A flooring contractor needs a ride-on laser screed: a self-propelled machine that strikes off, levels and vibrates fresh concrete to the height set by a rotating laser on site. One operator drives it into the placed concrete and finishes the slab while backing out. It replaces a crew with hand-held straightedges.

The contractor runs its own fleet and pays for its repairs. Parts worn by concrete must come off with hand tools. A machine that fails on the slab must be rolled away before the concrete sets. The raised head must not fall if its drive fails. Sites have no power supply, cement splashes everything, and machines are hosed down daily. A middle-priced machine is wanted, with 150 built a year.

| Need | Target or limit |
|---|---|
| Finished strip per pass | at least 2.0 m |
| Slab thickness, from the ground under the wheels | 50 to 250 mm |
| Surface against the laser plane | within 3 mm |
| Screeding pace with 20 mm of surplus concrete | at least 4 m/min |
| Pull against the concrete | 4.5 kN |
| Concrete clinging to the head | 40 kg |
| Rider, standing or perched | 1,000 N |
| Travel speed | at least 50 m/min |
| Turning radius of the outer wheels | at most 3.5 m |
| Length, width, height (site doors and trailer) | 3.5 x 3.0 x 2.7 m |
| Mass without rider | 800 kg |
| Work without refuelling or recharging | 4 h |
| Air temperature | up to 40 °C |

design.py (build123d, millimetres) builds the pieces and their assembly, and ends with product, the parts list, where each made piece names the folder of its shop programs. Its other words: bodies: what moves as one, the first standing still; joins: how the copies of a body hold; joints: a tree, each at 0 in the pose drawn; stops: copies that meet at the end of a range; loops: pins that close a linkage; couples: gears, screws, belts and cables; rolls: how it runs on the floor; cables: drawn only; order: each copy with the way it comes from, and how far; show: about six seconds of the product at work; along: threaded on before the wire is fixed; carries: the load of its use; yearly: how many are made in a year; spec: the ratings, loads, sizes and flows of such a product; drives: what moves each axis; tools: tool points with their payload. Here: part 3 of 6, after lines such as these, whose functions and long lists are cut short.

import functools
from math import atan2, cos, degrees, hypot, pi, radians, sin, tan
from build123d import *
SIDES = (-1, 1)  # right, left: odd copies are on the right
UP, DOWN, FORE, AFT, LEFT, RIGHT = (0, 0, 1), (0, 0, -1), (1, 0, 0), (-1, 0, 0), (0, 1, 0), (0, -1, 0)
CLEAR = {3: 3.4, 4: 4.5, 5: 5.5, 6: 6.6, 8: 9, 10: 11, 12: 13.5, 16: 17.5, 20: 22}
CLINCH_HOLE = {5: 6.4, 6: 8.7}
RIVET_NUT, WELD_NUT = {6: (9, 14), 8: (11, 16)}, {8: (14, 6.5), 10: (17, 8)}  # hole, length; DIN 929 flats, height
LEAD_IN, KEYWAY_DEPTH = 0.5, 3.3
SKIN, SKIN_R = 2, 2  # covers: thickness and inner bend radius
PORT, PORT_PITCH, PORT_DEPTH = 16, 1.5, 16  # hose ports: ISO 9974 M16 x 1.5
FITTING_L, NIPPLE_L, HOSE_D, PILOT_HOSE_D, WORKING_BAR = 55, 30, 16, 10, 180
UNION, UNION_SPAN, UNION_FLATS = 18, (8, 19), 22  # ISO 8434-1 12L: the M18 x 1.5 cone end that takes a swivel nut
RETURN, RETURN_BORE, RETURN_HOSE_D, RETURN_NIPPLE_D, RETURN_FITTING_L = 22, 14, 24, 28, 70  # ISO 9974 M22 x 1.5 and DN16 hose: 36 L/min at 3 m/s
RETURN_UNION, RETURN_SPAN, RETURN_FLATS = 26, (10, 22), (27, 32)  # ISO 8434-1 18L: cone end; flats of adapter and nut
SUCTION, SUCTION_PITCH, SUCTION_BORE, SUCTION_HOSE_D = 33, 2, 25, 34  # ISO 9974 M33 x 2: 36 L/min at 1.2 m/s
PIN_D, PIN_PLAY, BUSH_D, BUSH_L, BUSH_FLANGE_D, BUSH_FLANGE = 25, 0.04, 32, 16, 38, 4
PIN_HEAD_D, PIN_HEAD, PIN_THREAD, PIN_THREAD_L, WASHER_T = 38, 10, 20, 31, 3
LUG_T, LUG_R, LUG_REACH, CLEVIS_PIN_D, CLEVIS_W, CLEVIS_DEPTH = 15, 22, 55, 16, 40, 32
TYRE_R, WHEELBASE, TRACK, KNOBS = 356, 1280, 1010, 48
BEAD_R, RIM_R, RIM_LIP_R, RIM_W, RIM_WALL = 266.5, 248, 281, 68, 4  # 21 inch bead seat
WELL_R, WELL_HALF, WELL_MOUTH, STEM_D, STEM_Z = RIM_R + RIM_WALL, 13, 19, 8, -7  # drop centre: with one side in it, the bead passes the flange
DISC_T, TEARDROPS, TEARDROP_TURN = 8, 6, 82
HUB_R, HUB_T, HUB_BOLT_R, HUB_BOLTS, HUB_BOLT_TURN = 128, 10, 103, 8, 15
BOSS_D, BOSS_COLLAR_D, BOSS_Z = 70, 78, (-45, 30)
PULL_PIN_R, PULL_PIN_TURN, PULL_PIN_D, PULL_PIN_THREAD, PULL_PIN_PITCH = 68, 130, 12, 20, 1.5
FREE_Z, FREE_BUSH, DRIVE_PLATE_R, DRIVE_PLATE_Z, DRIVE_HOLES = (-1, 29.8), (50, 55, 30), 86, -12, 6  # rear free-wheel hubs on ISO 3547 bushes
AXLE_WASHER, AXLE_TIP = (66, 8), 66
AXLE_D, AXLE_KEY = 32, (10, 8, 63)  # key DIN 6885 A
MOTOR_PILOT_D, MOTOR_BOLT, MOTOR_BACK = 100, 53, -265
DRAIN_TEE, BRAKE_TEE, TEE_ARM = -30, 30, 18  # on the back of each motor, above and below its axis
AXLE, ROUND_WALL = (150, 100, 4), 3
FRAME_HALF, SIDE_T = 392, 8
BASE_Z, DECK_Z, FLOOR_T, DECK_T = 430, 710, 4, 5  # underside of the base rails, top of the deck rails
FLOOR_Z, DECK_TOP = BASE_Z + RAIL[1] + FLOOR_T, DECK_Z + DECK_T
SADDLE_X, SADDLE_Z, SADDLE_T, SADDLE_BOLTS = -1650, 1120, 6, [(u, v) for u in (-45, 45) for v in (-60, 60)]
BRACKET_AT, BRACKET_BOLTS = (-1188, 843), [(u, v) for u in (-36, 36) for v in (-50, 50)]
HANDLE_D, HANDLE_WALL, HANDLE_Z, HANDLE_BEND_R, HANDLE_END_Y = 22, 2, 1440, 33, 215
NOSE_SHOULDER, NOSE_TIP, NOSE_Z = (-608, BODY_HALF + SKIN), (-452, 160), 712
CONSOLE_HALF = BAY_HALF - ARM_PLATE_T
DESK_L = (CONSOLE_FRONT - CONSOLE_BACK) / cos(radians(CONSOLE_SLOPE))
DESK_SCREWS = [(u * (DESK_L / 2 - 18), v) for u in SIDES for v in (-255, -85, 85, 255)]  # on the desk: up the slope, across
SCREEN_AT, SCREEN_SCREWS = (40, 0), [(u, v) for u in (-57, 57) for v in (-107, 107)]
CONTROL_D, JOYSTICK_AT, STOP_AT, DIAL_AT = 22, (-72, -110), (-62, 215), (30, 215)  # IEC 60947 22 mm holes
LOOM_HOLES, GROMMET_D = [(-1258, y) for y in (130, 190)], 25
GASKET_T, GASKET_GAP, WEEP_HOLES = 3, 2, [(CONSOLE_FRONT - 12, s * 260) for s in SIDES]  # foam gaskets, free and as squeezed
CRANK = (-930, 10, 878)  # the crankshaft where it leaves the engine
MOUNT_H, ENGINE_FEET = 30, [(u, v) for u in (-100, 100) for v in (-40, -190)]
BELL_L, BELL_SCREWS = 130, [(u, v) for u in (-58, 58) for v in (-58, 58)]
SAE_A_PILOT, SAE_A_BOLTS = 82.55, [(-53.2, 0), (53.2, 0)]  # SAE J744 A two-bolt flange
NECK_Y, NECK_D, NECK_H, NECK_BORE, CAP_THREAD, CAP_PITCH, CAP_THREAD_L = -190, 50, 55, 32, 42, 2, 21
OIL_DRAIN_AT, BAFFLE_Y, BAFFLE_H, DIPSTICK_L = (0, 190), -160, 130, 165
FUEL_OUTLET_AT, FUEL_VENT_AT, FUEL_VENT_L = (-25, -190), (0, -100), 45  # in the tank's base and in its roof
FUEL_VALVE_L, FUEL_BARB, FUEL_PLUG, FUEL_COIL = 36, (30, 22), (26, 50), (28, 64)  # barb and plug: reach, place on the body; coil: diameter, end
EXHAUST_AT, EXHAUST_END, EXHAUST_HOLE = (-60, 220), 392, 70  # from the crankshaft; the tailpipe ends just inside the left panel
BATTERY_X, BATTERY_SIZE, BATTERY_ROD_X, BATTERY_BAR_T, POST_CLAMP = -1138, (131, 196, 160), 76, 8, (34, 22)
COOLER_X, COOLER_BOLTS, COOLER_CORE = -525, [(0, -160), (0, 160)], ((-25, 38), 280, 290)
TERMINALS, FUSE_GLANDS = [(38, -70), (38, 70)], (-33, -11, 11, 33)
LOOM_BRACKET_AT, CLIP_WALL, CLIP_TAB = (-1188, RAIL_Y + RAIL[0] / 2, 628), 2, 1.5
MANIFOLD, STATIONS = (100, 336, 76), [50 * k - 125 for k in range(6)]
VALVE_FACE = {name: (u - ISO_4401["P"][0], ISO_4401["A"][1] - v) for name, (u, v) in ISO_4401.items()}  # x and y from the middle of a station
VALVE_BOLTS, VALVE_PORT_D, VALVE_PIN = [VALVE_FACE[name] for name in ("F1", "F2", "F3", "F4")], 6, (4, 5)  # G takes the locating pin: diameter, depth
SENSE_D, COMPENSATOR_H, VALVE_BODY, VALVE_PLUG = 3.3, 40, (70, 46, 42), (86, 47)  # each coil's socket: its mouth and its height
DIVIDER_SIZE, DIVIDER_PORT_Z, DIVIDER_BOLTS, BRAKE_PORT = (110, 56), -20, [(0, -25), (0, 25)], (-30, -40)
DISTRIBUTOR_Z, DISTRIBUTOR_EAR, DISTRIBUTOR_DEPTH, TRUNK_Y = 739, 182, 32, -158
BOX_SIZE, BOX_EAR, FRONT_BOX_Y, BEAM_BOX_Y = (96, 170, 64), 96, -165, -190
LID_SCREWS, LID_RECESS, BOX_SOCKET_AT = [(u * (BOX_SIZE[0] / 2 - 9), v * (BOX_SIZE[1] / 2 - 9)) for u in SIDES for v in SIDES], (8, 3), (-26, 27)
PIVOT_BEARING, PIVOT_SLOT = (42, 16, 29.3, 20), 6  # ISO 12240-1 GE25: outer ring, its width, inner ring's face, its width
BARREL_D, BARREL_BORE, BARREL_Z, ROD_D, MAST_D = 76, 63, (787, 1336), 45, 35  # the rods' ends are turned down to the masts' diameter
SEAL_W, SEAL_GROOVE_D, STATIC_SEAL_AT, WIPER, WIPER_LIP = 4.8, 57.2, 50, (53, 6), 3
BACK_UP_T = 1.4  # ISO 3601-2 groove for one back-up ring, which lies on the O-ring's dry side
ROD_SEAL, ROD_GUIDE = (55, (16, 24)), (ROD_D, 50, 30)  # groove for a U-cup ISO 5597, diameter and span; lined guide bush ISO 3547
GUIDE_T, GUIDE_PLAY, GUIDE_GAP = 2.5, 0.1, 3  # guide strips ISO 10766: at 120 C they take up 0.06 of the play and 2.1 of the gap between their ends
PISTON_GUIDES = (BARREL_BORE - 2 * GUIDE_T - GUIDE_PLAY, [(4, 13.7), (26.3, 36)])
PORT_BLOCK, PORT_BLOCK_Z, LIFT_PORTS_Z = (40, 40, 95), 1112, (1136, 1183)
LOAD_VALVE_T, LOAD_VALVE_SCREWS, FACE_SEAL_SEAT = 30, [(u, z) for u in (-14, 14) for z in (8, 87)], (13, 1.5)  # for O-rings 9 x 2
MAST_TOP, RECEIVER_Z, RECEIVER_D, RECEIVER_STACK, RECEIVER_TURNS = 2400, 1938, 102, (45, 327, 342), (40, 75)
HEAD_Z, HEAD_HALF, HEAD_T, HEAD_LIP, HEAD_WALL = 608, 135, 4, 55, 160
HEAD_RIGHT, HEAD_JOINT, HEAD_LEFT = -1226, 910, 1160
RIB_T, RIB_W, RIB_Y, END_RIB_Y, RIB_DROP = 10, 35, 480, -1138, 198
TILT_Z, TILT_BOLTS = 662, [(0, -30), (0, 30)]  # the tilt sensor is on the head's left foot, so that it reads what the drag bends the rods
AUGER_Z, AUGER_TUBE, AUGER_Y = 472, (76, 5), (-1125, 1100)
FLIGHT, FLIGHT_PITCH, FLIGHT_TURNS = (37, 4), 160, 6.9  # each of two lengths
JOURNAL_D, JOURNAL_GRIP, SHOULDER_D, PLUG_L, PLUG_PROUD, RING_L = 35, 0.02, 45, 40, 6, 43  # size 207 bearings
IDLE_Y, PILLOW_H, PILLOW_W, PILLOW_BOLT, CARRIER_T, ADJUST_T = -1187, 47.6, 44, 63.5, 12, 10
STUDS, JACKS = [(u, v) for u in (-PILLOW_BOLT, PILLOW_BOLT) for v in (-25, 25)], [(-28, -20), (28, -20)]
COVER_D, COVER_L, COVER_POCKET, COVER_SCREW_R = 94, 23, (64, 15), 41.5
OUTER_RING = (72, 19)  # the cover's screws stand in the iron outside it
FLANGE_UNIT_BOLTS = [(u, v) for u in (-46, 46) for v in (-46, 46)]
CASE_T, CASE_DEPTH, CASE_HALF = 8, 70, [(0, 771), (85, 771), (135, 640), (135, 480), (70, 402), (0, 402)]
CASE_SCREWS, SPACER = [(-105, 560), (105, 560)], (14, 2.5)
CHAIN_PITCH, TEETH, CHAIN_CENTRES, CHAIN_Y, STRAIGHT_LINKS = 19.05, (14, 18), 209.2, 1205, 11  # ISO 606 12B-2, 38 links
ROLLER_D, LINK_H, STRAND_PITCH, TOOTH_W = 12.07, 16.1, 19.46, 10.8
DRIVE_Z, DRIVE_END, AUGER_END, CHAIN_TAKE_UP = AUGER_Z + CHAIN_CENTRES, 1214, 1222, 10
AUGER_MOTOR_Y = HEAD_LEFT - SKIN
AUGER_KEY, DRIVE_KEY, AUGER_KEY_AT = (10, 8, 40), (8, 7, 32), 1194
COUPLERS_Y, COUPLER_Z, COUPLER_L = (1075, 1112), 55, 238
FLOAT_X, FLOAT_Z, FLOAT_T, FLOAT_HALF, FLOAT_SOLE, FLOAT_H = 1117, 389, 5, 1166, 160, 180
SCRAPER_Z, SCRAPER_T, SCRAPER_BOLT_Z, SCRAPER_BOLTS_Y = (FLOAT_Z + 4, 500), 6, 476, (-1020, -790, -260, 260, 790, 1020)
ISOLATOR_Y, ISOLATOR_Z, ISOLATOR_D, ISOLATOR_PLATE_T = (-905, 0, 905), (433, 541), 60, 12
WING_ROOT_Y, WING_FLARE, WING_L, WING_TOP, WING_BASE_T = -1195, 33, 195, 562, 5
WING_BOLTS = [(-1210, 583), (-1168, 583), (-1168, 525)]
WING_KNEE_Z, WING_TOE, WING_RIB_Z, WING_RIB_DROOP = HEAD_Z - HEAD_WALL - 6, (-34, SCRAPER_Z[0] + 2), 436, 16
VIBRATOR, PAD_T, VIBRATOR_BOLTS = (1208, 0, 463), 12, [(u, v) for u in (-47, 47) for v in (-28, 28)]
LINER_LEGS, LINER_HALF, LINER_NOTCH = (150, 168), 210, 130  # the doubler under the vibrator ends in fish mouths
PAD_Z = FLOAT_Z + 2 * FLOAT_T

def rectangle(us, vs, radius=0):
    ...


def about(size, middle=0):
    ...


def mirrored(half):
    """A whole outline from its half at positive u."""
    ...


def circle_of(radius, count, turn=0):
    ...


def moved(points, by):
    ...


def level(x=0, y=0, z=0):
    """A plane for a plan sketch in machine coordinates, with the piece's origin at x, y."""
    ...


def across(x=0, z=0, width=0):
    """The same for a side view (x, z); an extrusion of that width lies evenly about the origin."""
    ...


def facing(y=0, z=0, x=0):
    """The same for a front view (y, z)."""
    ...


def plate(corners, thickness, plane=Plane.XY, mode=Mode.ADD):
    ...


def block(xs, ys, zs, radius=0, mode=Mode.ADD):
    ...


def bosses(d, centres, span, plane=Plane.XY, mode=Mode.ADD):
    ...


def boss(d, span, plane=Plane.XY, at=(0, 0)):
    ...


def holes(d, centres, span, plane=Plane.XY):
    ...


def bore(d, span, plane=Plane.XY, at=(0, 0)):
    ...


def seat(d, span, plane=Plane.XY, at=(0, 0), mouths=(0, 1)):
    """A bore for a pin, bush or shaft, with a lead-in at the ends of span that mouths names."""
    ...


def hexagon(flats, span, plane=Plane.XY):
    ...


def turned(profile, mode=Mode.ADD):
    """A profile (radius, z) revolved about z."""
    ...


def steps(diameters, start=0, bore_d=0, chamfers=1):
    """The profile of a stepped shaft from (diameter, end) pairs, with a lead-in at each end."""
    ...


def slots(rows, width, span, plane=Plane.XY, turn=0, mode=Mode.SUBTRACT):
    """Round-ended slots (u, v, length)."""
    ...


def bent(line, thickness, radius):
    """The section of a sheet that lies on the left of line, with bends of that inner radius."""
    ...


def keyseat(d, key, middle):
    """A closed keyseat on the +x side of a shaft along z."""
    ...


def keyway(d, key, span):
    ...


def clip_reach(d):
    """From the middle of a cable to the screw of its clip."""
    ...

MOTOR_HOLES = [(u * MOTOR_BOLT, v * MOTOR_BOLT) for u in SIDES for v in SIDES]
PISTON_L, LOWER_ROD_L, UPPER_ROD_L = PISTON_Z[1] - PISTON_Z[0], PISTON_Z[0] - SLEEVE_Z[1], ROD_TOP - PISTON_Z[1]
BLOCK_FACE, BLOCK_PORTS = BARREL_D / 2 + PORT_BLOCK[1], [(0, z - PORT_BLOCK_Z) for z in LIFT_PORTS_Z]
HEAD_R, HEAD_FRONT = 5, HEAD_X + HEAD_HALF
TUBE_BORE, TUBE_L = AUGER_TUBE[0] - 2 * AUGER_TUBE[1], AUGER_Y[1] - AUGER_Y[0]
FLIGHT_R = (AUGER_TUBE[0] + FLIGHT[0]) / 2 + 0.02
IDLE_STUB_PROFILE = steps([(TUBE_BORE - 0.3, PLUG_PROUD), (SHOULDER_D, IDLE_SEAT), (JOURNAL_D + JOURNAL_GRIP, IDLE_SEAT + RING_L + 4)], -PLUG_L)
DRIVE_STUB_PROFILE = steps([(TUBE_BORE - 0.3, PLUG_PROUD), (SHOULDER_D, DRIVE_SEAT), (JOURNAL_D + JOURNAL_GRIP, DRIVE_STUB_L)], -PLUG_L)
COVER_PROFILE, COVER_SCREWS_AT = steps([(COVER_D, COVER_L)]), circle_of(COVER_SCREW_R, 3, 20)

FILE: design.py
def make_scraper():
    front = facing(0, HEAD_Z, -SCRAPER_T)
    with BuildPart() as blade:
        plate(rectangle((WING_ROOT_Y + 32, HEAD_LEFT - 10), SCRAPER_Z, 3), SCRAPER_T, front)
        slots([(y, SCRAPER_BOLT_Z, 22) for y in SCRAPER_BOLTS_Y], CLEAR[10], (0, SCRAPER_T), front, 90)
    return blade.part


WING_RIB = Pos(0, 0, WING_RIB_Z - WING_TOP) * Rot(0, WING_RIB_DROOP, 0)


def make_wing_rib():  # it runs from the base down the front of the wing's slanted foot
    knee = Vector(0, 0, WING_KNEE_Z - WING_TOP)
    down, plane = Vector(WING_TOE[0], 0, WING_TOE[1] - WING_KNEE_Z).normalized(), Plane(WING_RIB)
    edges = [Axis(knee + down.cross(Vector(LEFT)) * HEAD_T + Vector(RIGHT) * along, down).located(Rot(0, 0, WING_FLARE)) for along in (2, WING_L)]
    root, tip = [plane.to_local_coords(edge.intersect(plane)) for edge in edges]
    heel = HEAD_T * tan(radians(WING_RIB_DROOP))
    with BuildPart() as rib:
        plate([(heel, 44), (heel, root.Y), (root.X, root.Y), (tip.X, tip.Y), (tip.X + 14, tip.Y + 9, 2)], HEAD_T, Plane.XY.offset(-HEAD_T))
    return rib.part


def make_wing_base():
    front = facing(WING_ROOT_Y, WING_TOP, -WING_BASE_T)
    with BuildPart() as base:
        plate(rectangle((HEAD_RIGHT - 2, END_RIB_Y - 12), (HEAD_Z - HEAD_WALL, HEAD_Z - 10), 5), WING_BASE_T, front)
        plate(rectangle((WING_ROOT_Y + 8, END_RIB_Y - 12), (WING_RIB_Z - 8, WING_TOP), 5), WING_BASE_T, front)
        holes(CLEAR[10], WING_BOLTS, (0, WING_BASE_T), front)
    return base.part


def make_wing():
    with BuildPart() as wing:
        plate(bent([(0, WING_TOP), (0, WING_KNEE_Z), WING_TOE], HEAD_T, HEAD_R), WING_L, across(0, WING_TOP))
    return wing.part


def make_wing_gusset():
    x, y = WING_L * sin(radians(WING_FLARE)), -WING_L * cos(radians(WING_FLARE))
    with BuildPart() as gusset:
        plate([(0, 44), (0, -4), (x - 3, y - 2, 2), (x + 12, y + 8, 2)], HEAD_T)
    return gusset.part


def make_adjusting_plate():
    with BuildPart() as top:
        block(about(170), about(82), (0, ADJUST_T), 12)
        holes(CLEAR[12], STUDS, (0, ADJUST_T))
        holes(10, JACKS, (0, ADJUST_T))
    return top.part


def make_bearing_carrier():
    with BuildPart() as carrier:
        block(about(168), about(76), (0, CARRIER_T), 8)
        holes(12, STUDS + [(s * PILLOW_BOLT, 0) for s in SIDES], (0, CARRIER_T))
    return carrier.part


def make_bearing_cover():
    with BuildPart() as cover:
        turned(COVER_PROFILE)
        bore(COVER_POCKET[0], (0, COVER_POCKET[1]))
        holes(CLEAR[5], COVER_SCREWS_AT, (0, COVER_L))
    return cover.part


def make_auger_tube():
    with BuildPart() as core:
        boss(AUGER_TUBE[0], (0, TUBE_L))
        bore(TUBE_BORE, (0, TUBE_L))
    return core.part


def make_auger_flight():
    with BuildPart() as flight:
        with BuildLine() as path:
            Helix(FLIGHT_PITCH, FLIGHT_PITCH * FLIGHT_TURNS, FLIGHT_R)
        with BuildSketch(Plane(path.wire() @ 0, FORE, LEFT)):
            Rectangle(*FLIGHT)
        sweep(path=path.wire(), is_frenet=True)
    return flight.part


def make_idle_stub():
    with BuildPart() as stub:
        turned(IDLE_STUB_PROFILE)
    return stub.part


def make_drive_stub():
    with BuildPart() as stub:
        turned(DRIVE_STUB_PROFILE)
        keyseat(JOURNAL_D, AUGER_KEY, AUGER_KEY_AT - AUGER_Y[1])
    return stub.part


def case_outline(margin):
    return mirrored([(u + margin, z + margin * (1 if z > 600 else -1) * (u < 100), 6) for u, z in CASE_HALF if u])


def make_case_plate():
    side, span = across(0, AUGER_Z, CASE_T), (0, CASE_T)
    with BuildPart() as back:
        plate(case_outline(5), CASE_T, side)
        bore(JOURNAL_D + 10, span, side, (0, AUGER_Z))
        for d, centres in ((SAE_A_PILOT + 0.3, [(0, 0)]), (CLEAR[12], SAE_A_BOLTS)):  # the motor slides up to tension the chain
            slots([(u, DRIVE_Z + CHAIN_TAKE_UP / 2, d + CHAIN_TAKE_UP) for u, v in centres], d, span, side, 90)
        holes(CLEAR[12], moved(FLANGE_UNIT_BOLTS, (0, AUGER_Z)), span, side)
        holes(8, CASE_SCREWS, span, side)
    return back.part


def make_case_band():
    with BuildPart() as band:
        plate(bent(CASE_HALF[::-1], SKIN, SKIN_R), CASE_DEPTH - GASKET_GAP, across(0, AUGER_Z, CASE_DEPTH - GASKET_GAP))
    return band.part


def make_slot_cover():  # it slides with the auger motor and keeps the slots shut
    with BuildPart() as cover:
        block(about(160), about(116), (0, SKIN), 30)
        bore(SAE_A_PILOT + 0.3, (0, SKIN))
        holes(CLEAR[12], SAE_A_BOLTS, (0, SKIN))
    return cover.part


def make_case_lid():
    side = across(0, AUGER_Z, SKIN)
    with BuildPart() as lid:
        plate(case_outline(0), SKIN, side)
        holes(CLEAR[8], CASE_SCREWS, (0, SKIN), side)
    return lid.part


def make_case_spacer():
    with BuildPart() as spacer:
        boss(SPACER[0], (0, CASE_DEPTH))
        bore(SPACER[0] - 2 * SPACER[1], (0, CASE_DEPTH))
    return spacer.part


def make_float():
    line = [(26, FLOAT_H + 22), (0, FLOAT_H - 4), (0, 0), (FLOAT_SOLE, 0), (FLOAT_SOLE + 13, 35)]
    with BuildPart() as beam:
        plate(bent(line, FLOAT_T, 7), 2 * FLOAT_HALF, across(width=2 * FLOAT_HALF))
        holes(CLEAR[10], [(y, z) for y in ISOLATOR_Y for z in ISOLATOR_Z], (0, FLOAT_T), facing(0, FLOAT_Z))
    return beam.part


def make_float_doubler():
    (sole, upright), side = LINER_LEGS, across(width=2 * LINER_HALF)
    with BuildPart() as doubler:
        plate(bent([(FLOAT_T, upright), (FLOAT_T, FLOAT_T), (sole, FLOAT_T)], FLOAT_T, 7), 2 * LINER_HALF, side)
        for s in SIDES:
            tip, root = s * LINER_HALF, s * (LINER_NOTCH - 20)
            plate([(tip, 36), (root, 98, 20), (tip, upright - 20)], FLOAT_T, facing(x=FLOAT_T), Mode.SUBTRACT)
            plate([(26, tip), (86, root, 20), (sole - 14, tip)], FLOAT_T, level(z=FLOAT_T), Mode.SUBTRACT)
        holes(CLEAR[10], [(0, z) for z in ISOLATOR_Z], (FLOAT_T, 2 * FLOAT_T), facing(0, FLOAT_Z))
    return doubler.part


def make_vibrator_pad():
    with BuildPart() as pad:
        block(about(114), about(90), (0, PAD_T), 6)
        holes(8, VIBRATOR_BOLTS, (0, PAD_T))
    return pad.part


# Bought units

MOTOR_FACE = FRAME_HALF - TRACK / 2
MOTOR_PORTS = [(-25, 0), (25, 0)]
AXLE_KEY_AT = -9
PUMP_PORT_AT, PUMP_DRAIN_AT, PUMP_SENSE_AT, SUCTION_TAIL_L = (28, -115), (-NIPPLE_L, 88, -66), (45, 75, -115), 65
BELL_FACE, ENGINE_FOOT = -BELL_L, DECK_TOP + MOUNT_H - CRANK[2]
SPROCKET_R = [CHAIN_PITCH / 2 / sin(pi / teeth) for teeth in TEETH]
SPROCKET_SPAN, SPROCKET_HUBS, SET_SCREW_AT = (-35, (STRAND_PITCH + TOOTH_W) / 2), (58, 70), -25


def nipples(centres, start, plane=Plane.XY, d=20):
    """Hose connections that stand on a unit."""
    bosses(d, centres, (start, start + NIPPLE_L), plane)


def make_tyre():
    bead, pitch = RIM_W / 2 - RIM_WALL, 360 / KNOBS
    half = [(WELL_R, WELL_HALF), (BEAD_R, WELL_MOUTH), (BEAD_R, bead), (RIM_LIP_R + 0.5, bead), (RIM_LIP_R + 0.5, 40), (318, 49, 40), (343, 32, 20)]
    with BuildPart() as tyre:
        turned([*[(r, -z, *rest) for r, z, *rest in half], (TYRE_R - 6, 0, 100), *half[::-1]])
        for z, top, lean, turn, size in ((0, TYRE_R, 0, 0, (30, 20)), (24, TYRE_R - 5, 20, pitch / 2, (30, 18)), (41, TYRE_R - 18, 48, 0, (28, 18))):
            with PolarLocations(top, KNOBS, turn):
                with Locations(*[Pos(0, 0, s * z) * Rot(0, -s * lean, 0) for s in (SIDES if z else (1,))]):
                    Box(14, *size, align=(Align.MAX, Align.CENTER, Align.CENTER))
        boss(STEM_D, (-BEAD_R, 22 - RIM_R), Plane.YZ, (0, STEM_Z))  # the tube's valve, through which it is filled
    return tyre.part


def make_wheel_motor():
    with BuildPart() as motor:
        block(about(130), about(130), (MOTOR_FACE - 18, MOTOR_FACE), 12)
        turned(steps([(104, MOTOR_BACK + 22), (112, MOTOR_FACE - 60), (100, MOTOR_FACE), (MOTOR_PILOT_D, -70), (70, -52)], MOTOR_BACK, chamfers=3))
        bosses(14, circle_of(40, 4, 45), (MOTOR_BACK - 7, MOTOR_BACK))
        nipples(MOTOR_PORTS, MOTOR_BACK - NIPPLE_L)
        for v in (DRAIN_TEE, BRAKE_TEE):  # cross fittings; the mouths without a hose are capped
            boss(14, (MOTOR_BACK - NIPPLE_L, MOTOR_BACK), at=(0, v))
            boss(12, about(2 * TEE_ARM), Plane.YZ, (v, MOTOR_BACK - TEE_ARM))
        holes(CLEAR[12], MOTOR_HOLES, (MOTOR_FACE - 18, MOTOR_FACE))
        bore(40.05, (-125, -52))
    return motor.part

def make_wheel_shaft():
    with BuildPart() as shaft:
        turned(steps([(40, BOSS_Z[0]), (AXLE_D - 0.02, BOSS_Z[1] - 2), (PIN_THREAD, AXLE_TIP)], -124.9))
        keyseat(AXLE_D, AXLE_KEY, AXLE_KEY_AT)
    return shaft.part


def make_key(key):
    with BuildPart() as bar:
        slots([(0, 0, key[2])], key[0], (0, key[1]), Plane.YZ, 90, Mode.ADD)
    return bar.part


def make_pull_pin():
    with BuildPart() as pin:
        turned(steps([(PULL_PIN_D, -HUB_T - DISC_T), (PULL_PIN_THREAD, 0), (14, 34)], DRIVE_PLATE_Z + 1 - HUB_T - DISC_T))
        hexagon(24, (0, 12))
        with Locations(Pos(0, 0, 45) * Rot(90, 0, 0)):
            Torus(14, 3)
    return pin.part


def make_bush():
    with BuildPart() as bush:
        turned(steps([(BUSH_D + 0.05, 0), (BUSH_FLANGE_D, BUSH_FLANGE)], -BUSH_L, PIN_D + 0.05, 0.5))  # s6 outside, E6 inside
    return bush.part


def make_piston_guide():  # a strip wrapped round the piston; oil passes through the gap between its ends
    with BuildPart() as strip:
        add(make_ring(PISTON_GUIDES[0], BARREL_BORE - GUIDE_PLAY, PISTON_GUIDES[1][0]))
        block((0, BARREL_BORE), about(GUIDE_GAP), about(PISTON_L), mode=Mode.SUBTRACT)
    return strip.part


def make_wrapped_bush(bore_d, d, length):
    with BuildPart() as bush:
        turned(steps([(d + 0.05, length)], 0, bore_d + 0.05, 0.6))
    return bush.part


def make_pivot_bearing():  # its ball is drawn in one with its outer ring
    d, width, face_d, ball_w = PIVOT_BEARING
    with BuildPart() as bearing:
        turned(steps([(d + 0.02, width / 2)], -width / 2, chamfers=0.6))
        boss(face_d, about(ball_w))
        seat(PIN_D, about(ball_w))
    return bearing.part


def clevis(z, way):
    """A fork for a lug, with its pin along x at z and its back toward way."""
    back, gap = z + way * (CLEVIS_DEPTH + 13), LUG_T + 0.6
    plate([(-20, back), (20, back), (20, z - way * 20, 19), (-20, z - way * 20, 19)], CLEVIS_W, facing(x=-CLEVIS_W / 2))
    block(about(gap), about(50), sorted((z + way * CLEVIS_DEPTH, z - way * 30)), mode=Mode.SUBTRACT)
    seat(CLEVIS_PIN_D, about(CLEVIS_W), Plane.YZ, (0, z))


def make_cylinder_barrel(size):
    d, rod, end, _ = size
    with BuildPart() as barrel:
        clevis(0, 1)
        turned(steps([(d, end)], CLEVIS_DEPTH + 13, chamfers=3))
        nipples([(0, 65), (0, end - 20)], d / 2 - 5, Plane.XZ)
        block(about(30), (-d / 2 - 22, 5 - d / 2), (80, 135), 3)  # counterbalance valves
        bore(rod + 0.06, (52, end))
    return barrel.part


def make_cylinder_rod(size, length):
    with BuildPart() as rod:
        clevis(length, -1)
        boss(size[1], (size[3], length - CLEVIS_DEPTH - 13))
    return rod.part


@functools.cache
def make_engine():  # z runs along the crankshaft into the engine, y is up
    with BuildPart() as engine:
        block(about(250), (ENGINE_FOOT + 15, 95), (0, 215), 60)
        block(about(240), (ENGINE_FOOT, ENGINE_FOOT + 15), (22, 212))
        for x, y in ENGINE_FEET:
            block(about(44, x + x / 25), (ENGINE_FOOT + 15, ENGINE_FOOT + 75), about(34, -y), mode=Mode.SUBTRACT)
        for s in SIDES:
            barrel = Plane((0, 0, 112 + 10 * s), UP, (s, 1, 0))
            plate(rectangle(about(104), about(96), 20), 170, barrel.offset(60))
            for fin in range(118, 200, 13):
                plate(rectangle(about(140), about(128), 24), 4, barrel.offset(fin))
            plate(rectangle(about(92), about(76), 18), 18, barrel.offset(230))
        boss(72, (30, 200), at=(160, -35))  # starter
        boss(76, (70, 150), at=(-160, -25))  # oil filter
        boss(110, (-4, 0))
        holes(CLEAR[8], [(x, -y) for x, y in ENGINE_FEET], (-ENGINE_FOOT - 15, -ENGINE_FOOT), Plane.XZ)
        holes(10, BELL_SCREWS, (0, 22))
        bore(35.05, (-4, 200))
    return engine.part


def make_engine_cowl():
    with BuildPart() as cowl:
        plate(mirrored([(110, -120, 70), (190, 60, 50), (150, 205, 40)]), 95, Plane.XY.offset(215))
        boss(210, (310, 322))
        for radius in range(30, 100, 14):  # fan guard
            turned(rectangle((radius, radius + 7), (317, 322)), Mode.SUBTRACT)
        plate(rectangle(about(290), (-300, -40), 50), 72, Plane((0, 232, 0), FORE, LEFT))  # air cleaner
        boss(90, (-235, -95.5), Plane.XZ, (0, 200))
        boss(70, (-312, -300), Plane.XZ, (0, 170))
        add(make_engine(), mode=Mode.SUBTRACT)
    return cowl.part


def make_muffler():
    with BuildPart() as muffler:
        plate(rectangle((160, 280), (-135, -15), 50), 340, facing(x=-170))
        bosses(34, [(-120, 200), (120, 200)], (-30, 70))
        boss(30, (CRANK[1] - EXHAUST_END, -120), at=EXHAUST_AT)
        bore(26, (CRANK[1] - EXHAUST_END, -140), at=EXHAUST_AT)
        add(make_engine(), mode=Mode.SUBTRACT)
    return muffler.part


def make_key_switch():
    with BuildPart() as switch:
        turned(steps([(46, 30), (30, 46)], chamfers=2))
        block(about(24), about(4), (46, 70), 1.5)
    return switch.part


def make_crankshaft():
    with BuildPart() as shaft:
        turned(steps([(25.4, -8), (35, 199.9)], -62))  # 1 inch shaft, gripped by the coupling's clamp hub
    return shaft.part


def make_coupling():
    with BuildPart() as coupling:
        turned(steps([(56, -78), (65, -56), (56, -24)], -112))
        bore(25.4, (-64, -24))
        bore(19.05, (-112, -72))
    return coupling.part


def make_bell_housing():
    with BuildPart() as bell:
        block(about(150), about(150), (-12, 0), 20)
        turned([(0, -12), (66, -12), (56, BELL_FACE + 18), (0, BELL_FACE + 18)])
        boss(136, (BELL_FACE, BELL_FACE + 18))
        bore(110.1, (-8, 0))
        bore(SAE_A_PILOT + 0.05, (BELL_FACE, 0))
        holes(CLEAR[10], BELL_SCREWS, (-12, 0))
        holes(10, SAE_A_BOLTS, (BELL_FACE, BELL_FACE + 18))
    return bell.part


def make_pump():
    with BuildPart() as pump:
        plate([(-76, 0, 12), (0, -56, 44), (76, 0, 12), (0, 56, 44)], 14, Plane.XY.offset(-14))
        turned(steps([(84, -14), (SAE_A_PILOT, 6)], -60))
        block(about(84), (-52, 58), (-150, -45), 18)
        block(about(46), (58, 92), (-148, -88), 6)  # load-sensing regulator
        boss(14, (0, PUMP_SENSE_AT[0]), Plane.YZ, PUMP_SENSE_AT[1:])
        boss(26, (30, 78), Plane.YZ, (-20, -90))  # relief valve
        nipples([PUMP_PORT_AT], 42, Plane.YZ)
        boss(SUCTION_HOSE_D + 4, (-42 - NIPPLE_L, -30), Plane.YZ, PUMP_PORT_AT)  # inlet
        boss(16, (-PUMP_DRAIN_AT[1] - 8, -50), Plane.XZ, (0, PUMP_DRAIN_AT[2]))  # the topmost drain port, with an elbow: the case is filled here and stays full
        boss(14, (PUMP_DRAIN_AT[0], 0), Plane.YZ, PUMP_DRAIN_AT[1:])
        holes(CLEAR[10], SAE_A_BOLTS, (-14, 0))
        bore(19.1, (-100, 6))
    return pump.part


def make_pump_shaft():
    with BuildPart() as shaft:
        turned(steps([(19.05, 52)], -99.9))
    return shaft.part


def make_bobbin(d, height, thread, studs):
    with BuildPart() as mount:
        turned([(0, 0), (d / 2, 0), (d / 2, 4), (d / 2 - 3, height / 2, 20), (d / 2, height - 4), (d / 2, height), (0, height)])
        boss(thread, (-studs[0], height + studs[1]))
    return mount.part


def make_filler_cap():
    with BuildPart() as cap:
        turned(steps([(58, 8)], -16, chamfers=2))
        block(about(50), about(10), (8, 18), 4)
        bore(CAP_THREAD, (-16, 0))
    return cap.part


def make_oil_cap():
    with BuildPart() as cap:
        add(make_filler_cap())
        boss(5, (-DIPSTICK_L, 0))
    return cap.part


def make_fuel_gauge():
    with BuildPart() as gauge:
        turned(steps([(56, 6), (44, 14)], -16, chamfers=2))
        bore(CAP_THREAD, (-16, 0))
    return gauge.part


def make_fuel_valve():
    with BuildPart() as valve:
        turned(steps([(PORT, 0), (20, FUEL_VALVE_L), FUEL_COIL], -11))
        hexagon(UNION_FLATS, (0, 8))
        for d, (reach, z) in ((8, FUEL_BARB), (10, FUEL_PLUG)):
            boss(d, (0, reach), Plane.YZ, (0, z))
    return valve.part


def make_fuel_vent():  # its orifice is too small to let the vapour room be filled
    with BuildPart() as vent_valve:
        turned(steps([(PORT, 0), (20, 28), (7, FUEL_VENT_L)], -11))
        hexagon(UNION_FLATS, (0, 8))
        bore(4, (-11, FUEL_VENT_L))
    return vent_valve.part


def make_battery():
    w, length, h = BATTERY_SIZE
    with BuildPart() as battery:
        block(about(w), about(length), (0, h), 6)
        bosses(16, TERMINALS, (h, h + 16))
    return battery.part


def make_oil_cooler():  # its fan draws outside air through the nose panel and a duct
    (back, front), w, h = COOLER_CORE
    nose = NOSE_TIP[0] - SKIN - 3 - COOLER_X
    with BuildPart() as cooler:
        block(about(50), about(w + 70), (0, 4), 4)
        block((back, nose), about(w), (4, h))
        block((front, nose), about(w - 4), (6, h - 2), mode=Mode.SUBTRACT)
        for z in range(40, 260, 12):
            block((front - 8, front), about(w - 30), (z, z + 6), mode=Mode.SUBTRACT)
        boss(240, (back - 25, back), Plane.YZ, (0, 150))  # fan
        boss(80, (-72, back - 25), Plane.YZ, (0, 150))
        nipples([(0, -95), (0, 95)], h, d=RETURN_NIPPLE_D)
        boss(22, (h, h + 14))  # bypass valve
        holes(CLEAR[8], COOLER_BOLTS, (0, 4))
    return cooler.part


def make_oil_filter():  # z points in from the side plate
    with BuildPart() as head:
        block(about(94), about(124), (0, 14), 8)
        block(about(80), (15, 62), (14, 96), 6)
        boss(80, (-15, 95), Plane.XZ, (0, 57))  # 33 above the deck, to screw it off
        nipples([(-22, 55), (22, 55)], -62 - NIPPLE_L, Plane.XZ, RETURN_NIPPLE_D)
        holes(8, BRACKET_BOLTS, (0, 14))
    return head.part


def make_fuse_box():
    with BuildPart() as box:
        block(about(94), about(124), (0, 70), 8)
        block((40, 57), about(114), (5, 65), 4)  # the lid faces the open bay
        bosses(18, [(u, 40) for u in FUSE_GLANDS], (-74, 74), Plane.XZ)
        holes(8, BRACKET_BOLTS, (0, 14))
    return box.part


def make_valve():  # its ports and their O-rings are not drawn
    (length, w, h), (mouth, plug_z) = VALVE_BODY, VALVE_PLUG
    with BuildPart() as valve:
        block(about(length), about(w), (0, h), 3)
        boss(38, (-100, 100), Plane.YZ, (0, h / 2))
        for s in SIDES:
            block(sorted((s * (mouth - 36), s * mouth)), about(18), (plug_z - 9, plug_z + 8), 3)  # DT04-2P sockets, moulded on the coils
        holes(CLEAR[5], VALVE_BOLTS, (0, h))
    return valve.part


def make_compensator():  # it holds 10 bar across its valve, and passes that valve's load to port X; its ports are not drawn
    length, w, _ = VALVE_BODY
    with BuildPart() as sandwich:
        block(about(length), about(w), (0, COMPENSATOR_H), 3)
        hexagon(24, (-length / 2 - 18, -length / 2), Plane((0, 0, COMPENSATOR_H / 2), LEFT, FORE))  # cartridge
        boss(VALVE_PIN[0] - 1, (1 - VALVE_PIN[1], 0), at=VALVE_FACE["G"])
        holes(CLEAR[5], VALVE_BOLTS, (0, COMPENSATOR_H))
    return sandwich.part


def make_flow_divider():
    (w, h), lower = DIVIDER_SIZE, 13 - DIVIDER_SIZE[1]
    ports = [(s * 22, DIVIDER_PORT_Z) for s in SIDES]
    with BuildPart() as divider:
        block(about(w), about(w), (-h, 0), 4)
        nipples(ports, w / 2, Plane.YZ)
        nipples(ports, -w / 2 - NIPPLE_L, Plane.YZ)
        boss(20, about(w + 2 * NIPPLE_L), Plane.XZ, (20, DIVIDER_PORT_Z))
        boss(14, (0, w / 2 + 20), Plane.XZ, BRAKE_PORT)
        bosses(20, [(s * 34, lower) for s in SIDES], (-w / 2 - 24, 0), Plane.YZ)  # counterbalance valves
        bosses(14, [(s * 40, lower) for s in SIDES], (0, w / 2 + 34), Plane.YZ)  # tow valve and hand pump, with their knobs
        bosses(26, [(s * 40, lower) for s in SIDES], (w / 2 + 34, w / 2 + 48), Plane.YZ)
        holes(CLEAR[8], DIVIDER_BOLTS, (-h, 0))
    return divider.part


def make_load_valve():  # its cartridges are not drawn
    w, depth, h = PORT_BLOCK
    face = BLOCK_FACE + LOAD_VALVE_T
    with BuildPart() as valve:
        block(about(w), (BLOCK_FACE, face), (0, h), 1)
        holes(PORT, BLOCK_PORTS, (-face, PORT_DEPTH - face), Plane.XZ)
        holes(7, BLOCK_PORTS, (-face, -BLOCK_FACE), Plane.XZ)
        holes(FACE_SEAL_SEAT[0], BLOCK_PORTS, (-BLOCK_FACE - FACE_SEAL_SEAT[1], -BLOCK_FACE), Plane.XZ)
        holes(CLEAR[6], LOAD_VALVE_SCREWS, (-face, -BLOCK_FACE), Plane.XZ)
    return valve.part


def make_valve_distributor():  # a gland for each coil's cable and one for the trunk
    with BuildPart() as box:
        block((0, DISTRIBUTOR_DEPTH - 10), about(2 * DISTRIBUTOR_EAR - 20), about(28), 3)
        block((0, 3), about(2 * DISTRIBUTOR_EAR + 16), about(20))
        bosses(12, [(y + dy, 0) for y in STATIONS for dy in (0, 25)], (0, DISTRIBUTOR_DEPTH), Plane.YZ)
        boss(22, (0, DISTRIBUTOR_DEPTH), Plane.YZ, (TRUNK_Y, 0))
        holes(CLEAR[4], [(s * DISTRIBUTOR_EAR, 0) for s in SIDES], (0, 3), Plane.YZ)
    return box.part


def make_port_adapter():
    with BuildPart() as adapter:
        turned(steps([(PORT, 0), (UNION, UNION_SPAN[1])], -11))
        hexagon(UNION_FLATS, (0, UNION_SPAN[0]))
        bore(9, (-11, UNION_SPAN[1]))
    return adapter.part


def make_hose_fitting():
    low, high = UNION_SPAN
    with BuildPart() as fitting:
        turned(steps([(17, 29), (20, FITTING_L)], high))
        hexagon(UNION_FLATS, (low + 2, 25))
        bore(UNION, UNION_SPAN)
        bore(8, (high, FITTING_L))
    return fitting.part


def make_return_adapter():
    with BuildPart() as adapter:
        turned(steps([(RETURN, 0), (RETURN_UNION, RETURN_SPAN[1])], -13))
        hexagon(RETURN_FLATS[0], (0, RETURN_SPAN[0]))
        bore(RETURN_BORE, (-13, RETURN_SPAN[1]))
    return adapter.part


def make_return_fitting():
    low, high = RETURN_SPAN
    with BuildPart() as fitting:
        turned(steps([(22, 36), (RETURN_NIPPLE_D, RETURN_FITTING_L)], high))
        hexagon(RETURN_FLATS[1], (low + 2, 30))
        bore(RETURN_UNION, RETURN_SPAN)
        bore(RETURN_BORE - 1, (high, RETURN_FITTING_L))
    return fitting.part


def make_suction_fitting():
    with BuildPart() as fitting:
        turned(steps([(SUCTION, 0), (SUCTION_HOSE_D + 6, SUCTION_TAIL_L)], -18, SUCTION_BORE))
        hexagon(41, (0, 14))
        bore(SUCTION_BORE, (0, 14))
    return fitting.part


def make_post_clamp():
    with BuildPart() as clamp:
        turned(steps([POST_CLAMP], chamfers=2))
        bore(16, (0, 17))
    return clamp.part


def make_rivet_nut(d):  # its bulge behind the wall is left off
    hole, length = RIVET_NUT[d]
    with BuildPart() as nut:
        turned([(d / 2, -length), (hole / 2, -length), (hole / 2, -LEAD_IN), (hole / 2 + LEAD_IN, 0), (d / 2 + 0.2, 0), (d / 2 + 0.2, d + 1 - length), (d / 2, d + 1 - length)])
    return nut.part


def make_weld_nut(d):
    flats, height = WELD_NUT[d]
    with BuildPart() as nut:
        hexagon(flats, (0, height))
        bore(d, (0, height))
    return nut.part


def make_cable_clip(d):  # the cable runs along x
    r = d / 2 + CLIP_WALL
    with BuildPart() as clip:
        boss(2 * r, about(9), Plane.YZ, (0, r))
        block(about(9), (-clip_reach(d) - 5, 0), (0, CLIP_TAB), 1)
        bore(d, about(9), Plane.YZ, (0, r))
        bore(CLEAR[4], (0, CLIP_TAB), at=(0, -clip_reach(d)))
    return clip.part


def make_edge_strip(hatch):
    x, y, length, width = hatch
    with BuildPart() as strip:
        block(about(length), about(width), (0, DECK_T), 20)
        for zs in ((-1.5, 0), (DECK_T, DECK_T + 1.5)):
            block(about(length + 10), about(width + 10), zs, 25)
        block(about(length - 4), about(width - 4), (-1.5, DECK_T + 1.5), 18, Mode.SUBTRACT)
    return strip.part


def make_port_plug():
    with BuildPart() as plug:
        turned(steps([(PORT, 0), (22, 5)], -11))
        plate(circle_of(4.6, 6), 7, Plane.XY.offset(-2), Mode.SUBTRACT)
    return plug.part


def make_quick_coupler():
    with BuildPart() as coupler:
        turned(steps([(PORT, 0), (22, 50), (32, 100), (27, 128), (30, 160), (18, 176), (23, COUPLER_L)], -11, 7))
        for z in (0, 34, 162):
            hexagon(24, (z, z + 12))
        bore(7, (0, COUPLER_L))
    return coupler.part


def make_dust_cap():
    with BuildPart() as cap:
        turned(steps([(34, 40), (26, 50)], chamfers=2))
        bore(28, (0, 34))
    return cap.part


def make_junction_box():
    w, length, h = BOX_SIZE
    with BuildPart() as box:
        block(about(w - 3), about(length - 3), (0, h - 15), 6)
        block(about(w), about(length), (h - 15, h), 7)
        block(about(30), about(2 * BOX_EAR + 18), (0, 3), 6)
        holes(CLEAR[4], [(0, s * BOX_EAR) for s in SIDES], (0, 3))
        holes(LID_RECESS[0], LID_SCREWS, (h - LID_RECESS[1], h))
        boss(26, about(w + 28), Plane.YZ, (0, 24))  # cable glands; the front one takes a two-hole insert
        boss(26, (-length / 2 - 28, 0), Plane.XZ, BOX_SOCKET_AT)
        boss(24, (-w / 2 - 14, 0), Plane.YZ, (45, 24))
        boss(18, (-length / 2 - 14, 0), Plane.XZ, (20, 24))
    return box.part


def make_lid_screw():  # only its head is drawn
    d, h = LID_RECESS
    with BuildPart() as screw:
        turned([(0, 0), (d / 2 - 0.3, 0), (d / 2 - 0.3, h, 2), (0, h)])
        for sizes in ((4.4, 1), (1, 4.4)):
            block(*map(about, sizes), (1, h), mode=Mode.SUBTRACT)
    return screw.part


def make_box_socket():
    with BuildPart() as socket:
        turned(steps([(22, 12), (29, 24), (20, 29.5)]))
        hexagon(30, (0, 5))
    return socket.part


def make_tilt_sensor():
    with BuildPart() as sensor:
        block(about(46), about(76), (0, 4), 6)
        block(about(46), about(42), (4, 26), 4)
        boss(12, (-38, 0), Plane.YZ, (0, 15))
        holes(CLEAR[4], TILT_BOLTS, (0, 4))
    return sensor.part


def make_receiver_base():
    h = RECEIVER_STACK[0]
    with BuildPart() as base:
        turned(steps([(RECEIVER_D, h)], 0, MAST_D + 0.2, 3))
        boss(20, (-RECEIVER_D / 2 - 42, -40), Plane.YZ, (0, h / 2))  # plug
        bore(8, (0, RECEIVER_D), Plane.YZ, (0, h / 2))
    return base.part


def make_receiver_window():
    with BuildPart() as window:
        turned(rectangle((MAST_D / 2 + 1, RECEIVER_D / 2 - 1), RECEIVER_STACK[:2]))
    return window.part


def make_receiver_cap():
    low, top = RECEIVER_STACK[1:]
    with BuildPart() as cap:
        turned([(MAST_D / 2 + 0.1, low), (RECEIVER_D / 2, low), (RECEIVER_D / 2, top, 11), (MAST_D / 2 + 0.1, top)])
    return cap.part


def make_clamp_lever():
    with BuildPart() as lever:
        turned(steps([(8, 0), (14, 8), (19, 32)], -40))
        plate([(0, 18), (78, 42, 4), (78, 52, 4), (0, 32)], 11, across(width=11))
    return lever.part


def make_tube_plug():
    with BuildPart() as plug:
        turned(steps([(MAST_D - 2 * ROUND_WALL + 0.7, 0), (MAST_D, 4)], -14))
    return plug.part


def make_grip():
    with BuildPart() as grip:
        turned(steps([(30, 90)], chamfers=2))
        bore(HANDLE_D - 0.7, (3, 90))
    return grip.part


def make_hood_knob():
    with BuildPart() as knob:
        turned(steps([(6, 0), (14, 9), (32, 20)], -12))
        holes(10, circle_of(18, 6), (9, 20))
    return knob.part


def make_grommet(wall):  # its membrane closes round the cables
    with BuildPart() as grommet:
        turned(steps([(31, 0), (GROMMET_D, wall), (31, wall + 2.5)], -2.5, 16, 0.8))
    return grommet.part


def make_desk_gasket():
    with BuildPart() as gasket:
        block(about(DESK_L - 8), about(2 * CONSOLE_HALF - 2), (0, GASKET_T), 4)
        block(about(DESK_L - 60), about(2 * CONSOLE_HALF - 22), (0, GASKET_T), 4, Mode.SUBTRACT)
        holes(CLEAR[5], DESK_SCREWS, (0, GASKET_T))
    return gasket.part


def make_case_gasket():
    side = across(0, AUGER_Z, GASKET_T)
    with BuildPart() as gasket:
        plate(case_outline(3), GASKET_T, side)
        plate(case_outline(-7), GASKET_T, side, Mode.SUBTRACT)
    return gasket.part


def make_screen():
    with BuildPart() as screen:
        block(about(130), about(230), (0, 14), 8)
        block(about(100), about(192), (-26, 0), 3)
        block(about(90), about(156), (13, 14), mode=Mode.SUBTRACT)
        holes(4, SCREEN_SCREWS, (0, 9))
    return screen.part


def make_control(head):
    with BuildPart() as control:
        turned(steps([(19, -16), (CONTROL_D, 0), *head], -40))
    return control.part


def make_bezel_nut():
    with BuildPart() as nut:
        hexagon(28, (0, 6))
        bore(CONTROL_D, (0, 6))
    return nut.part


def make_pillow_block():
    span = about(PILLOW_W)
    with BuildPart() as housing:
        block(about(167), (PILLOW_H - 18, PILLOW_H), span)
        plate([(-45, PILLOW_H - 18), (-44, -10), (44, -10), (45, PILLOW_H - 18)], 24, level(z=-12))
        boss(COVER_D, span)
        bore(48.05, span)
        for s in SIDES:
            bore(OUTER_RING[0], sorted((s * OUTER_RING[1] / 2, s * PILLOW_W / 2)))
        slots([(s * PILLOW_BOLT, 0, 20) for s in SIDES], 17, (-PILLOW_H, 0), Plane.XZ)
        holes(5, COVER_SCREWS_AT, (PILLOW_W / 2 - 10, PILLOW_W / 2))
    return housing.part


def make_pillow_washer():
    with BuildPart() as washer:
        turned(rectangle((6.5, 17.5), (0, 5)))
    return washer.part


def make_flange_unit():
    with BuildPart() as housing:
        block(about(117), about(117), (-18, 0), 12)
        boss(92, (-34, 0))
        bore(48.05, (-34, 0))
        holes(14, FLANGE_UNIT_BOLTS, (-18, 0))
    return housing.part


def make_inner_ring():
    with BuildPart() as ring:
        turned(rectangle((JOURNAL_D / 2, 24), about(RING_L)))
    return ring.part


def make_auger_motor():  # z points out of the mounting face, y is down
    with BuildPart() as motor:
        plate([(-78, 0, 13), (0, -56, 44), (78, 0, 13), (0, 56, 44)], 18, Plane.XY.offset(-18))
        turned(steps([(98, -112), (92, -100), (82, 0), (SAE_A_PILOT, 6)], -138, chamfers=4))
        block(about(44), (-COUPLER_Z, 0), (-104, -28), 5)
        bosses(13, circle_of(34, 7, 90), (-143, -138))
        holes(CLEAR[12], SAE_A_BOLTS, (-18, 0))
        holes(PORT, [(0, y - AUGER_MOTOR_Y) for y in COUPLERS_Y], (COUPLER_Z - PORT_DEPTH, COUPLER_Z), Plane.XZ)
        bore(25.05, (-60, 6))
    return motor.part


def make_auger_motor_shaft():
    with BuildPart() as shaft:
        turned(steps([(25, DRIVE_END - AUGER_MOTOR_Y)], -59.9))
        keyseat(25, DRIVE_KEY, AUGER_KEY_AT - AUGER_MOTOR_Y)
    return shaft.part


def make_sprocket(k, shaft, key):
    radius, turn, half = SPROCKET_R[k], (-90, 90)[k], SPROCKET_SPAN[1]
    with BuildPart() as sprocket:
        for s in SIDES:
            boss(2 * radius + 8, about(TOOTH_W, s * STRAND_PITCH / 2))
        boss(SPROCKET_HUBS[k], SPROCKET_SPAN)
        for tooth in range(TEETH[k]):
            gap = Plane.XY.offset(-half).rotated((0, 0, turn + 360 * tooth / TEETH[k]))
            plate([(radius - 12.6, 0, 6.2), (radius + 8, -11.9), (radius + 8, 11.9)], 2 * half, gap, Mode.SUBTRACT)
        bore(shaft + 0.04, SPROCKET_SPAN)
        keyway(shaft, key, SPROCKET_SPAN)
        bore(8, (-radius, 0), Plane.YZ, (0, SET_SCREW_AT))
    return sprocket.part


def make_chain():  # the origin is on the auger's axis, y is down
    small, large = SPROCKET_R
    upper = [Vector(small * sin(a), -CHAIN_CENTRES - small * cos(a)) for a in (2 * pi * k / TEETH[0] for k in range(4))]
    lower = [Vector(large * sin(a), large * cos(a)) for a in (2 * pi * k / TEETH[1] for k in range(5, -1, -1))]
    straight = [upper[-1] + (lower[0] - upper[-1]) * k / STRAIGHT_LINKS for k in range(1, STRAIGHT_LINKS)]
    rollers = mirrored([(round(p.X, 3), p.Y) for p in upper + straight + lower])
    links = [(Vector(a), Vector(b)) for a, b in zip(rollers, rollers[1:] + rollers[:1])]
    with BuildPart() as chain:
        bosses(ROLLER_D, rollers, about(38.4))
        for z, thickness in ((-19.2, 3.6), (-3.8, 7.6), (15.6, 3.6)):
            with BuildSketch(Plane.XY.offset(z)):
                for a, b in links:
                    SlotCenterPoint((a + b) / 2, b, LINK_H)
            extrude(amount=thickness)
    return chain.part


def make_saddle():
    with BuildPart() as saddle:
        plate([(-125, -160, 100), (30, -160, 60), (150, -60, 40), (150, 60, 40), (30, 160, 60), (-125, 160, 100)], 70)
        fillet(saddle.edges().group_by(Axis.Z)[-1], 25)
        holes(8, SADDLE_BOLTS, (0, 16))
    return saddle.part


def make_vibrator():
    foot = PAD_Z + PAD_T - VIBRATOR[2]
    with BuildPart() as case:
        boss(78, about(100), Plane.XZ)
        for y in (-13, 0, 13):
            boss(94, about(5, y), Plane.XZ)
        for s in SIDES:
            boss(102, about(12, s * 54), Plane.XZ)
            bosses(12, circle_of(52, 4, 45), about(16, s * 51), Plane.XZ)
        block(about(112), about(80), (foot, foot + 10), 8)
        block(about(60), about(76), (foot, 0))
        block(about(66), about(80), (30, 68), 7)  # terminal box
        block(about(72), about(86), (68, 78), 9)
        boss(20, (30, 54), Plane.YZ, (0, 56))
        holes(CLEAR[8], VIBRATOR_BOLTS, (foot, foot + 10))
        bore(15.05, about(120), Plane.XZ)
    return case.part


def make_vibrator_cover():
    with BuildPart() as cover:
        turned([(45, 0), (47, 0), (47, 36, 8), (0, 36), (0, 34), (45, 34, 6)])
    return cover.part


def make_vibrator_rotor():
    with BuildPart() as rotor:
        boss(15, about(182), Plane.XZ)
        for s in SIDES:
            plate([(-12, 12, 8), (-38, -16, 6), (0, -46, 36), (38, -16, 6), (12, 12, 8)], 13, Plane.XZ.offset(s * 66.8 - 6.5))
    return rotor.part


# Standard parts, by their designations

FLATS = {5: 8, 6: 10, 8: 13, 10: 16, 12: 18, 16: 24, 20: 30}
HEX_HEAD = {6: 4, 8: 5.3, 10: 6.4, 12: 7.5, 16: 10}
CAP_HEAD = {4: 7, 5: 8.5, 6: 10, 8: 13, 10: 16}
LOCK_NUT = {6: (5.2, 7), 8: (6.8, 9.2), 10: (8.4, 11.4), 12: (10.8, 14.4), 16: (14.8, 19.6), 20: (18, 24)}
# Screws, studs and rod ends in tapped holes are set with locking compound, and the O-rings are NBR of 90 Shore.
HARDWARE = {
    "Hub bolt": "ISO4017 M10x35", "Hub nut": "ISO7040 M10", "Axle nut": "ISO7040 M20", "Motor bolt": "ISO4017 M12x45", "Motor nut": "ISO7040 M12",
    "Deck screw": "ISO4017 M8x20", "Tank screw": "ISO4017 M8x16", "Cooler screw": "ISO4017 M8x20", "Bracket screw": "ISO4017 M8x20", "Clip screw": "ISO4762 M4x6",
    "Battery rod": "ROD M6x180", "Battery nut": "ISO7040 M6", "Engine nut": "ISO7040 M8", "Bell screw": "ISO4762 M10x30", "Pump screw": "ISO4762 M10x30",
    "Panel screw": "ISO4017 M6x8", "Bulkhead screw": "ISO4017 M6x16", "Panel nut": "CLINCH M6", "Rear screw": "ISO7380 M6x16", "Saddle screw": "ISO4017 M8x20", "Cover screw": "ISO7380 M6x16",
    "Guard screw": "ISO7380 M6x8", "Console screw": "ISO4017 M8x20", "Desk screw": "ISO7380 M5x10", "Desk nut": "CLINCH M5", "Screen screw": "ISO4762 M4x10",
    "Standoff": "STANDOFF M3x10", "Board screw": "ISO7045 M3x8",
    "Pin washer": "ISO7089 M20", "Pin nut": "ISO7040 M20", "Pin clip": "DIN6799 12", "Keeper screw": "ISO4017 M6x16",
    "Manifold screw": "ISO4762 M8x90", "Valve screw": "ISO4762 M5x90", "Divider screw": "ISO4762 M8x65", "Box screw": "ISO4762 M4x10",
    "Arm bolt": "ISO4017 M16x45", "Arm nut": "ISO7040 M16", "Pivot screw": "ISO4762 M10x25", "Trunnion bolt": "ISO4017 M12x30",
    "Gland seal": "ORING 57x3.5", "Stud seal": "ORING 20x2.5", "Face seal": "ORING 9x2", "Load valve screw": "ISO4762 M6x40", "Clamp screw": "ISO4762 M8x45",
    "Foot screw": "ISO4762 M10x30", "Cheek bolt": "ISO4017 M16x100", "Cheek nut": "ISO7040 M16",
    "Flange screw": "ISO4762 M8x35", "Flange nut": "ISO7040 M8", "Blade bolt": "ISO4017 M10x25", "Blade nut": "ISO7040 M10",
    "Stud": "ROD M12x110", "Stud nut": "ISO4032 M12", "Dome nut": "DIN1587 M12", "Jack nut": "ISO4032 M10", "Pillow bolt": "ISO4017 M12x35",
    "Cap screw": "ISO4762 M5x30", "Drive bolt": "ISO4017 M12x45", "Drive nut": "ISO7040 M12", "Set screw": "ISO4026 M8x12", "Case screw": "ISO4017 M8x80",
    "Float nut": "ISO7040 M10", "Vibrator screw": "ISO4762 M8x20",
}

@functools.cache
def make_standard(designation):
    norm, size = designation.split()
    d, length = (*map(float, size.lstrip("M").split("x")), 0)[:2]
    with BuildPart() as part:
        if norm in ("ISO4017", "ISO4762", "ISO7380", "ISO7045", "ISO4026", "ROD"):
            boss(d, (-length, 0))
        if norm == "ISO4017":
            hexagon(FLATS[d], (0, HEX_HEAD[d]))
        if norm == "ISO4762":
            boss(CAP_HEAD[d], (0, d))
            plate(circle_of(0.45 * d, 6), d / 2, level(z=d / 2), Mode.SUBTRACT)
        if norm in ("ISO7380", "ISO7045"):
            r, h = {3: (2.8, 2.4), 5: (4.75, 2.75), 6: (5.25, 3.3)}[d]
            turned([(0, 0), (r, 0), (r, h, 0.8 * h), (0, h)])
        if norm in ("ISO7040", "ISO4032"):
            hexagon(FLATS[d], (0, LOCK_NUT[d][0]))
        if norm == "ISO7040":
            boss(0.94 * FLATS[d], (0, LOCK_NUT[d][1]))
        if norm == "CLINCH":
            boss(CLINCH_HOLE[d], (-0.9, 0))
            boss(*{5: (8.7, (0, 2)), 6: (11, (0, 4))}[d])
        if norm == "STANDOFF":
            boss(4.2, (0, length))
        if norm in ("ISO7040", "ISO4032", "CLINCH", "STANDOFF"):
            bore(d, (-1, 30))
        if norm == "ISO7089":
            turned(rectangle((10.5, 18.5), (0, WASHER_T)))
        if norm == "DIN6799":
            turned(rectangle((d / 2, 11.5), (0, 1.3)))
            plate([(0, -5), (12, -6), (12, 6), (0, 5)], 1.3, mode=Mode.SUBTRACT)
        if norm == "DIN1587":
            hexagon(FLATS[d], (0, 9.6))
            turned([(0, 9.6), (8.5, 9.6), (8.5, 24, 8), (0, 24)])
            bore(d, (0, 14.4))
        if norm == "ORING":
            Torus((d + length) / 2, length / 2)
    return part.part


def make_wiper():
    with BuildPart() as wiper:
        turned([(ROD_D / 2, -WIPER_LIP), (ROD_D / 2 + 0.8, -WIPER_LIP), (ROD_D / 2 + 2.4, 0), (WIPER[0] / 2, 0), (WIPER[0] / 2, WIPER[1]), (ROD_D / 2, WIPER[1])])
    return wiper.part


def make_rod_seal():
    d, (low, high) = ROD_SEAL
    inner, outer = ROD_D / 2, d / 2
    with BuildPart() as cup:  # its lips face the oil, and are drawn into rod and groove
        turned([(inner + 0.2, low), (outer, low), (outer + 0.4, high - 1), (outer - 1.2, high - 1), ((inner + outer) / 2, low + 4), (inner + 1.2, high - 1), (inner - 0.4, high - 1)])
    return cup.part


def make_back_up_ring():  # it closes the gap between gland and bore behind the O-ring
    with BuildPart() as ring:
        turned(rectangle((SEAL_GROOVE_D / 2, BARREL_BORE / 2), (0, BACK_UP_T)))
    return ring.part


def make_ring(inner_d, outer_d, span):  # it lies in the middle of its groove
    with BuildPart() as ring:
        turned(rectangle((inner_d / 2, outer_d / 2), about(span[1] - span[0] - 0.1)))
    return ring.part


# Places

def hardware(name):
    return make_standard(HARDWARE[name])


def copies(shape, places):
    return [place * shape for place in places]


def on(places, points, z=0, flip=False):
    """Each point (u, v) on each place, z above it; flipped, the copy faces the other way."""
    return [place * Pos(u, v, z) * Rot(180 * flip, 0, 0) for place in places for u, v in points]
